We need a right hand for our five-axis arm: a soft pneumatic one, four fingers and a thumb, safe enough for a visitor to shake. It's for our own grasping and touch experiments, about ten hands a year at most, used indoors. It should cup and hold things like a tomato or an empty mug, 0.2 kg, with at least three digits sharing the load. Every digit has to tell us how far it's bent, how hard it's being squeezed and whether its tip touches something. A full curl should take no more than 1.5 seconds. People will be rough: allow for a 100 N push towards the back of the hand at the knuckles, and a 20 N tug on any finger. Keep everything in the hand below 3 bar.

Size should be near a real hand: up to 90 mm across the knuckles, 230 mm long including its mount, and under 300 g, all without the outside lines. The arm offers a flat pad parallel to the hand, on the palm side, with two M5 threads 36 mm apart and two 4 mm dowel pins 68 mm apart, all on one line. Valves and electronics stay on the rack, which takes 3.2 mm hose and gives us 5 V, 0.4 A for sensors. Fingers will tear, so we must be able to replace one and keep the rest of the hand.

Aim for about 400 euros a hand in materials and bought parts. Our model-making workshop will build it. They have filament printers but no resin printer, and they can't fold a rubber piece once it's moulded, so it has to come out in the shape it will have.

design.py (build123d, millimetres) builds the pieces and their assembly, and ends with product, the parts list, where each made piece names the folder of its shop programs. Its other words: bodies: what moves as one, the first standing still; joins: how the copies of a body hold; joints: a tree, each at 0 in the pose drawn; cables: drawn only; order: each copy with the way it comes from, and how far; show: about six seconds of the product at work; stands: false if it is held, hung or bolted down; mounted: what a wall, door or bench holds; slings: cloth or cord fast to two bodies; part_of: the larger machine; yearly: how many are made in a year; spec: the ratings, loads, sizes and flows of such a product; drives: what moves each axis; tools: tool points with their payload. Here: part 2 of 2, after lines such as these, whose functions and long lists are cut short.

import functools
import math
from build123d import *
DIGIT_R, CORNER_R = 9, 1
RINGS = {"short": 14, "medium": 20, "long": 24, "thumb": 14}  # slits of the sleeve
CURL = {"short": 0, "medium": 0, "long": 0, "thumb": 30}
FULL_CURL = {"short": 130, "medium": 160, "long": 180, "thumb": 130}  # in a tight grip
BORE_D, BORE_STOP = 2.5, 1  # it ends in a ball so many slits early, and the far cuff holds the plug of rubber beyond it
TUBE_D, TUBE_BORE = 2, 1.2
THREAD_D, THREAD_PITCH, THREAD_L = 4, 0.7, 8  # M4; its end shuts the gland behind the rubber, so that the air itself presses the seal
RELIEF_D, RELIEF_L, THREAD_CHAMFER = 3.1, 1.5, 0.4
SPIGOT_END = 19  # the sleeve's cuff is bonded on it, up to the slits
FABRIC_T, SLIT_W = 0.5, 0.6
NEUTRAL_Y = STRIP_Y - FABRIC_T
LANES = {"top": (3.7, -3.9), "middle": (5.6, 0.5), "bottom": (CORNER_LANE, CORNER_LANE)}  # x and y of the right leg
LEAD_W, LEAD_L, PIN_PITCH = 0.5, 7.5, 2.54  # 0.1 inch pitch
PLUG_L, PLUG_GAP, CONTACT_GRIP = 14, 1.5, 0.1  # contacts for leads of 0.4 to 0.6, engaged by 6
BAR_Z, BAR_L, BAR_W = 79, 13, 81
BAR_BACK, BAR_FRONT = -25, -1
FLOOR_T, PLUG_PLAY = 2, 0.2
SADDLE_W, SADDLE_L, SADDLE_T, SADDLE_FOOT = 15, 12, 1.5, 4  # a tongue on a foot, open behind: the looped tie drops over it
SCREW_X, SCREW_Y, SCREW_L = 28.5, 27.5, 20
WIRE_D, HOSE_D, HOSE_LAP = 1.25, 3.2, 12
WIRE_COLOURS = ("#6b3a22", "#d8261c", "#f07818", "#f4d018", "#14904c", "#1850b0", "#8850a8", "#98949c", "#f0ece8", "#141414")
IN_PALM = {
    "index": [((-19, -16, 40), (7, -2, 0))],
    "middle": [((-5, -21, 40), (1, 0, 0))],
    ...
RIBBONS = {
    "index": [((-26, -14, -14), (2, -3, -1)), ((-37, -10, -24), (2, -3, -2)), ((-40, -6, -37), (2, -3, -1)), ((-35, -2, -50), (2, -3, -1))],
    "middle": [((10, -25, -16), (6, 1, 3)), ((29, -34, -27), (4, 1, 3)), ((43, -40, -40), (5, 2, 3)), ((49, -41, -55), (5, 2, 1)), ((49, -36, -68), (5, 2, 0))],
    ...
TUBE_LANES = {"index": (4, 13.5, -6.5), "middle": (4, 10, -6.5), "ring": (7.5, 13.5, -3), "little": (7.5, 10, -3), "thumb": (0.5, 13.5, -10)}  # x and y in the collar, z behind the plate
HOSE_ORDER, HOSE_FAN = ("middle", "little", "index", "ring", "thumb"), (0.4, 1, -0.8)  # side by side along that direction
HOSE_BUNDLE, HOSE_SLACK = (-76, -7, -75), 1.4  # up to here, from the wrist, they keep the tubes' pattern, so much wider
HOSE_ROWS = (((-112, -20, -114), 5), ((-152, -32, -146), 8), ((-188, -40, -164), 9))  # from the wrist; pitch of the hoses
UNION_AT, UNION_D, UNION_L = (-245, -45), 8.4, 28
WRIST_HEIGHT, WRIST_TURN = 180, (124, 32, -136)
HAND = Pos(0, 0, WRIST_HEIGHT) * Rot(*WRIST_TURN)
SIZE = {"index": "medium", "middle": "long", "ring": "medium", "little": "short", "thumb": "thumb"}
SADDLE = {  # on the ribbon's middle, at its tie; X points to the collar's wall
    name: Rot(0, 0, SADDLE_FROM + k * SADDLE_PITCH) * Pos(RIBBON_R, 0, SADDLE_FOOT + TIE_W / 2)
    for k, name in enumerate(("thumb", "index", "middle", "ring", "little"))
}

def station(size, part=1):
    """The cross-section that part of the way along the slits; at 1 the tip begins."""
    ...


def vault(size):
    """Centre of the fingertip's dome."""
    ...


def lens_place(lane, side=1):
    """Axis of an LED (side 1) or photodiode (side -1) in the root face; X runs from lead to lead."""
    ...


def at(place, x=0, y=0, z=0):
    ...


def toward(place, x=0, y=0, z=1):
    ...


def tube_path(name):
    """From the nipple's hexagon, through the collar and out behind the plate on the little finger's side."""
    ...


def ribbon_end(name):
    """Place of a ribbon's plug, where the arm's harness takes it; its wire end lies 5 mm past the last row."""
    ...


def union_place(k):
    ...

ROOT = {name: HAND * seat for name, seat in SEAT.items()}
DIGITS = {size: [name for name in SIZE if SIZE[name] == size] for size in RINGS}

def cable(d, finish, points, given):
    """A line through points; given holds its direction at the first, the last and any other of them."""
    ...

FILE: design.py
def wires(name):
    """Twelve wires from a digit's six plugs, joined to one ribbon."""
    places = [ROOT[name] * lens_place(lane, side) for side, lanes in ((1, reversed(LANES)), (-1, LANES)) for lane in lanes]
    pins = [place * Pos(pin * PIN_PITCH / 2, 0, -PLUG_GAP - PLUG_L) for place in places for pin in (1, -1)]
    end, saddle = ribbon_end(name), SADDLE[name]
    tied = [((*tuple(saddle.position)[:2], z), toward(saddle, 0, 1, 0)) for z in (SADDLE_L, 0)]
    for k, pin in enumerate(pins):
        rows = [at(HAND, *(Vector(centre) + Vector(width).normalized() * (5.5 - k) * PIN_PITCH / 2)) for centre, width in IN_PALM[name] + tied + RIBBONS[name][:-1]]
        contact = end * Pos((2.5 - k // 2) * PIN_PITCH, (k % 2 - 0.5) * PIN_PITCH, -PLUG_L)
        points = [at(pin, z=PLUG_L / 4), at(pin, z=-1), *rows, at(contact, z=-1), at(contact, z=PLUG_L / 4)]
        leaving, along = toward(pin, z=-1), toward(HAND, z=-1)
        yield cable(WIRE_D, f"{WIRE_COLOURS[k % 10]} plastic", points, {0: leaving, 1: leaving, 3: along, 4: along, len(points) - 1: toward(end)})


def hose(k, name):
    """The blue hose, 3.2 x 2, is pushed over the end of the thin air tube and cemented; its far end bottoms in the union."""
    path, union = tube_path(name), union_place(k)
    lap = 1 - HOSE_LAP / path.length
    _, y, z = Vector(TUBE_LANES[name]) - Vector(TUBE_LANES["index"])
    bundle = Vector(HOSE_BUNDLE) + Vector(0, 0, WRIST_HEIGHT) + at(Rot(*WRIST_TURN), 0, y, z) * HOSE_SLACK
    rows = [at(Pos(0, 0, WRIST_HEIGHT), *(Vector(centre) + Vector(HOSE_FAN).normalized() * spread * (k - 2))) for centre, spread in HOSE_ROWS]
    points = [at(HAND, *path @ lap), at(HAND, *path @ 1), bundle, *rows, at(union, z=UNION_L), at(union, z=UNION_L / 2), at(union, z=1)]
    return cable(HOSE_D, "#7f90c8 plastic", points, {0: toward(HAND, *path % lap), 1: toward(HAND, *path % 1), len(points) - 1: toward(union, z=-1)})


def part_of(name, what):
    """The copy of a digit's own piece."""
    return f"{SIZE[name].title()} {what}-{DIGITS[SIZE[name]].index(name) + 1}"


pieces = {
    # Printed in filament, which shows its layers, for want of a resin printer
    "Palm": {"folder": "palm", "material": "PETG", "finish": "#8e99bd plastic"},
    "Window": {"folder": "window", "material": "PETG", "finish": "clear"},
    "Wrist plate": {"folder": "wrist_plate", "material": "acrylic", "finish": "clear"},
    "Wrist ring": {"folder": "wrist_ring", "material": "acrylic", "finish": "clear"},
    "Bracket": {"folder": "bracket", "material": "aluminium 6063-T6", "finish": "aluminium"},
    "Tip plate": {"folder": "tip_plate", "material": "PETG", "finish": "#c9c6d2 plastic"},
    "Root holder": {"folder": "root_holder", "material": "PETG", "finish": "#c9c6d2 plastic"},
    "Air nipple": {
        "folder": "air_nipple", "material": "brass C360", "finish": "brass",
        "threads": [{"male": True, "d": THREAD_D, "pitch": THREAD_PITCH, "from": [0, 0, RELIEF_L], "to": [0, 0, THREAD_L]}],
    },
    "Thread insert": {"bought": f"INSERT M{THREAD_D}x{THREAD_L}"},
    "Ribbon plug": {"bought": "crimp socket housing 2x6, 2.54 mm pitch, keyed, with contacts", "material": "PBT", "finish": "black plastic", "grams": 1.4},
    "Union": {"bought": "straight push-in union for 3.2 mm hose", "material": "PBT", "finish": "light grey plastic", "grams": 1.3},
    "Screw": {"bought": f"ISO4762 M5x{SCREW_L}", "finish": "blackened steel"},
    "Washer": {"bought": "ISO7089 M5"},
    "Spring washer": {"bought": "spring lock washer M5, DIN 127 B, 5.1 x 9.2 x 1.2", "material": "spring steel", "finish": "zinc steel", "grams": 0.4},
    "Nut": {"bought": "ISO4032 M5"},  # 0.8 N m clamps with 800 N, 14 MPa under the washer; the hard push pries each screw with 320 N
    "LED": {"bought": "infrared LED 3 mm, 875 nm, 1.5 V 20 mA", "material": "epoxy", "finish": "#b9c0d6 plastic", "grams": 0.09},
    "Photodiode": {"bought": "PIN photodiode 3 mm, 380 to 1100 nm", "material": "epoxy", "finish": "#d8d8d0 plastic", "grams": 0.09},
    "Plug": {"bought": "polarised LED lead socket 1x2, 2.54 mm pitch, with crimp contacts for 0.4 to 0.6 mm leads", "material": "PBT", "finish": "black plastic", "grams": 0.25},
    "Inlet tie": {"bought": "in-line hose tie, nylon, outside serrated, 2.5 mm wide, 80 N", "material": "pa66", "finish": "natural white nylon", "grams": 0.1},
    "Ribbon tie": {"bought": "cable tie 2.5 x 100, nylon, 80 N", "material": "pa66", "finish": "natural white nylon", "grams": 0.2, "flexible": True},
}
# Body: silicone of Shore 00-30; cladding: Shore 28 A. Both cure at 60 C, which cores, nylon and the printed inserts bear.
for size in RINGS:
    pieces[f"{size.title()} digit"] = {"folder": f"{size}_digit", "material": "silicone", "finish": "#e2cdd0 translucent silicone", "flexible": True}
    pieces[f"{size.title()} sleeve"] = {"folder": f"{size}_sleeve", "material": "fabric", "finish": "#dfb0ae nylon fabric"}
    for lane in LANES:
        for half in ("cladding", "lid"):
            pieces[f"{size.title()} {lane} {half}"] = {"folder": f"{size}_{lane}_{half}", "material": "silicone", "finish": "#cf5f45 silicone"}
        pieces[f"{size.title()} {lane} core"] = {"folder": f"{size}_{lane}_core", "material": "rubber", "finish": "clear"}
for name in SIZE:
    pieces[f"{name.title()} air tube"] = {
        "bought": f"polyurethane tube {TUBE_D} x {TUBE_BORE}, 8 bar", "material": "TPU", "finish": "#c8ccdc plastic", "tube": TUBE_D, "flexible": True,
    }

# Air swells the digit inside its hoops: 165 mm2, 6.2 mm behind the uncut strip. The hoops are the pressure wall: 5 N and 5 MPa each at the relief.
# The rubber itself takes 0.3 bar at 10 degrees, 1.0 in a grip of 70 and 1.35 at the full curl; the rest is torque.
AIR_BAR, RELIEF_BAR, OPENING_BAR, GRIP_BAR = 2.2, 2.5, 0.3, 1.0
SWELL_AREA, SWELL_LEVER, CURL_SPEED = 165, 6.2, 150
RATED, PEAK = (round((AIR_BAR - used) * 0.1 * SWELL_AREA * SWELL_LEVER / 1000, 2) for used in (GRIP_BAR, OPENING_BAR))

bodies, joints, slings, drives, flows = {"palm": ["Palm-1"]}, [], [], [], []
# Two-part acrylic adhesive, on plates that are annealed after cutting.
joins = [[copy, "Palm-1", "glue"] for copy in ("Wrist plate-1", "Wrist ring-1")]
joins.append(["Wrist ring-1", "Wrist plate-1", "glue"])  # over the ring's whole face, so that the two hold the collar as one
# To change a digit: peel the film off, cut the ribbon's tie and draw 35 mm of the air tube in through its grip. Press the latch's tab with
# a pin through its hole in the palm's face and draw the digit forward by as much: plugs, inlet tie and nipple then lie in the open.
joins.append(["Window-1", "Palm-1", "glue"])  # clear transfer tape
wrist = toward(HAND, z=-1)
order = [{"put": ["Palm-1"]}, {"put": ["Wrist ring-1"], "from": wrist, "travel": 15}, {"put": ["Wrist plate-1"], "from": wrist, "travel": 15}]
for k, (name, size) in enumerate(SIZE.items()):
    root, back = ROOT[name], toward(ROOT[name], z=-1)
    body, cloth, tube = part_of(name, "digit"), part_of(name, "sleeve"), f"{name.title()} air tube-1"
    plate, foot, nut, nipple, tie = (f"{what}-{k + 1}" for what in ("Tip plate", "Root holder", "Thread insert", "Air nipple", "Inlet tie"))
    clads, cores, lids = ([part_of(name, f"{lane} {what}") for lane in LANES] for what in ("cladding", "core", "lid"))
    lenses = [[f"LED-{n}", f"Photodiode-{n}"] for n in range(3 * k + 1, 3 * k + 4)]
    plugs = [[f"Plug-{n}", f"Plug-{n + 15}"] for n in range(3 * k + 1, 3 * k + 4)]

    joins += [[foot, "Palm-1", "snap"], [nut, foot, "press"], [tube, "Palm-1", "press"], [tube, nipple, "press"], [tie, tube, "clamp"], [f"Ribbon tie-{k + 1}", "Palm-1", "tie"]]
    joins += [[cloth, foot, "glue"], [plate, clads[2], "snap"]]  # before the casting; the cuff with cyanoacrylate
    joins += [[body, insert, "overmould"] for insert in (foot, cloth, plate, *clads, *lids)]  # the printed ones are primed
    for clad, strand_copy, cover, pair, plug_pair in zip(clads, cores, lids, lenses, plugs):
        joins += [[strand_copy, clad, "overmould"], [cover, clad, "overmould"]]
        joins += [*[[lens, clad, "press"] for lens in pair], *[[plug, lens, "press"] for plug, lens in zip(plug_pair, pair)]]

    bodies[f"{name} flesh"], bodies[f"{name} tip"] = [body, cloth, *clads, *cores, *lids], [plate]
    curl = {
        "type": "hinge", "on": "palm", "at": at(root * station(size, 0.5), y=DIGIT_R + 1), "axis": toward(root, -1, 0, 0),
        "range": [-CURL[size], FULL_CURL[size] - CURL[size]], "flexes": body,
    }
    joints += [{"name": name, "moves": f"{name} flesh", **curl}, {"name": f"{name} tip", "moves": f"{name} tip", **curl}]
    # Sleeve and guides are fast to the body all along, not only at root and tip
    slings += [[copy, "palm", f"{name} tip"] for copy in (cloth, *clads, *cores, *lids)]
    drives.append({"joint": name, "by": [nipple, body], "rated": RATED, "peak": PEAK, "speed": CURL_SPEED})  # the air in the digit's own bore drives it
    flows.append({"of": "air", "bar": AIR_BAR, "in": at(HAND, *tube_path(name) @ 0.99), "out": at(root * station(size, 1 - (BORE_STOP + 1) / RINGS[size])), "bore": 0.8})

    for lane, clad, strand_copy, cover in zip(LANES, clads, cores, lids):
        order.append({"group": f"{name} {lane} guide", "steps": [{"put": [clad]}, {"put": [strand_copy], "in_place": "poured"}, {"put": [cover], "in_place": "poured"}]})
    order += [
        {"group": f"{name} digit", "steps": [
            {"put": [foot]},
            {"put": [nut], "from": back, "travel": 10},  # melted in, flush with the stub's end
            *[{"put": [f"@{name} {lane} guide"], "in_place": "threaded"} for lane in ("top", "middle")],  # each leg into its groove
            {"put": [cloth], "in_place": "threaded"},  # over the two short loops, onto the spigot
            {"put": [plate], "from": toward(root * vault(size)), "travel": 10},  # its tail over the two short loops
            {"put": [f"@{name} bottom guide"], "in_place": "threaded"},  # along the sleeve's flanks, and its loop into the clip
            {"put": [body], "from": -back, "travel": 110},  # not pushed on, but cast round all these in its mould
            {"put": [nipple], "from": back, "travel": 15},  # after the bore's rod is drawn; 0.1 N m
            {"put": [tube], "in_place": "threaded"},  # on the bench, before the plugs close round the tail
            {"put": [tie], "in_place": "tied"},
            {"put": sum(lenses, []), "from": back, "travel": 12},
            *[{"put": pair, "from": back, "travel": 15} for pair in plugs]]},
        {"put": [f"@{name} digit"], "from": -back, "travel": 35},  # wires and air tube go first, through socket and collar
        {"put": [f"Ribbon tie-{k + 1}"], "in_place": "tied"},
    ]
order += [
    {"put": ["Window-1"], "from": toward(HAND, 0, -1, 0), "travel": 20},
    {"put": ["Bracket-1"], "from": toward(HAND, 0, 1, 0), "travel": 30},
    {"put": ["Washer-1", "Washer-2"], "from": -wrist, "travel": 10},
    {"put": ["Screw-1", "Screw-2"], "from": -wrist, "travel": 22},
    {"put": ["Spring washer-1", "Spring washer-2"], "from": wrist, "travel": 15},
    {"put": ["Nut-1", "Nut-2"], "from": wrist, "travel": 15},
    *[{"put": [f"Ribbon plug-{k + 1}"], "from": toward(ribbon_end(name)), "travel": 15} for k, name in enumerate(SIZE)],
    {"put": [f"Union-{k + 1}" for k in range(len(SIZE))], "from": [-1, 0, 0], "travel": 20},
]


def pose(seconds, *curls):
    """Curl of index, middle, ring, little finger and thumb, in degrees from straight."""
    return {"move": {joint: curl - CURL[SIZE[name]] for name, curl in zip(SIZE, curls) for joint in (name, f"{name} tip")}, "seconds": seconds}


# Valves, amplifiers and controller stand off the hand; the lines end at five ribbon plugs and five unions.
# Air, 2.2 bar (relief at 2.5), one supply: a fill and a vent valve (12 V, shut without power) for each digit, through union, hose and air tube.
#   A free digit's fill valve shuts when its top guide reads the full curl, so that the bore isn't stretched further.
#   The stop button cuts the valves' rail and opens a dump valve on each line, so that the digits spring back.
# 5 V, 0.4 A sensor rail: 15 LEDs at 20 mA, each through 180 ohms, on wires 1 to 6 of its digit's ribbon.
cables = [*[wire for name in SIZE for wire in wires(name)], *[hose(k, name) for k, name in enumerate(HOSE_ORDER)]]

product = {
    "name": "Soft pneumatic hand",
    "yearly": 10,
    "part_of": "five-axis robot arm",
    "stands": False,
    "mounted": ["Bracket-1"],
    "pieces": pieces,
    "bodies": bodies,
    "joins": joins,
    "joints": joints,
    "slings": slings,
    "drives": drives,
    "cables": cables,
    "order": order,
    "tools": [{"on": part_of("middle", "digit"), "at": at(ROOT["middle"] * vault("long"), y=DIGIT_R), "payload_kg": 0.2}],
    "show": [
        pose(0.7, 22, 25, 22, 22, 35),
        pose(1.2, 100, 112, 100, 90, 70),
        pose(0.9, 0, 112, 100, 90, CURL["thumb"]),
        pose(0.6, 50, 112, 100, 90, CURL["thumb"]),
        pose(1.4, 95, 25, 10, 0, 80),
        pose(1.2, *[CURL[size] for size in SIZE.values()]),
    ],
    "spec": {
        "grams": 250,
        "volts": 5,
        "flows": flows,
        "loads": [
            *[{"in": part_of(name, "digit"), "bar": RELIEF_BAR} for name in SIZE],
            {"on": "Palm-1", "newtons": 100, "way": toward(HAND, 0, -1, 0), "at": at(HAND, 0, BAR_FRONT, BAR_Z)},  # a hard push in a handshake
            {"on": "Root holder-2", "newtons": 20, "way": toward(ROOT["middle"]), "at": at(ROOT["middle"], y=NEUTRAL_Y - FABRIC_T, z=SPIGOT_END - FLOOR_T)},  # a tug on one finger
        ],
    },
}
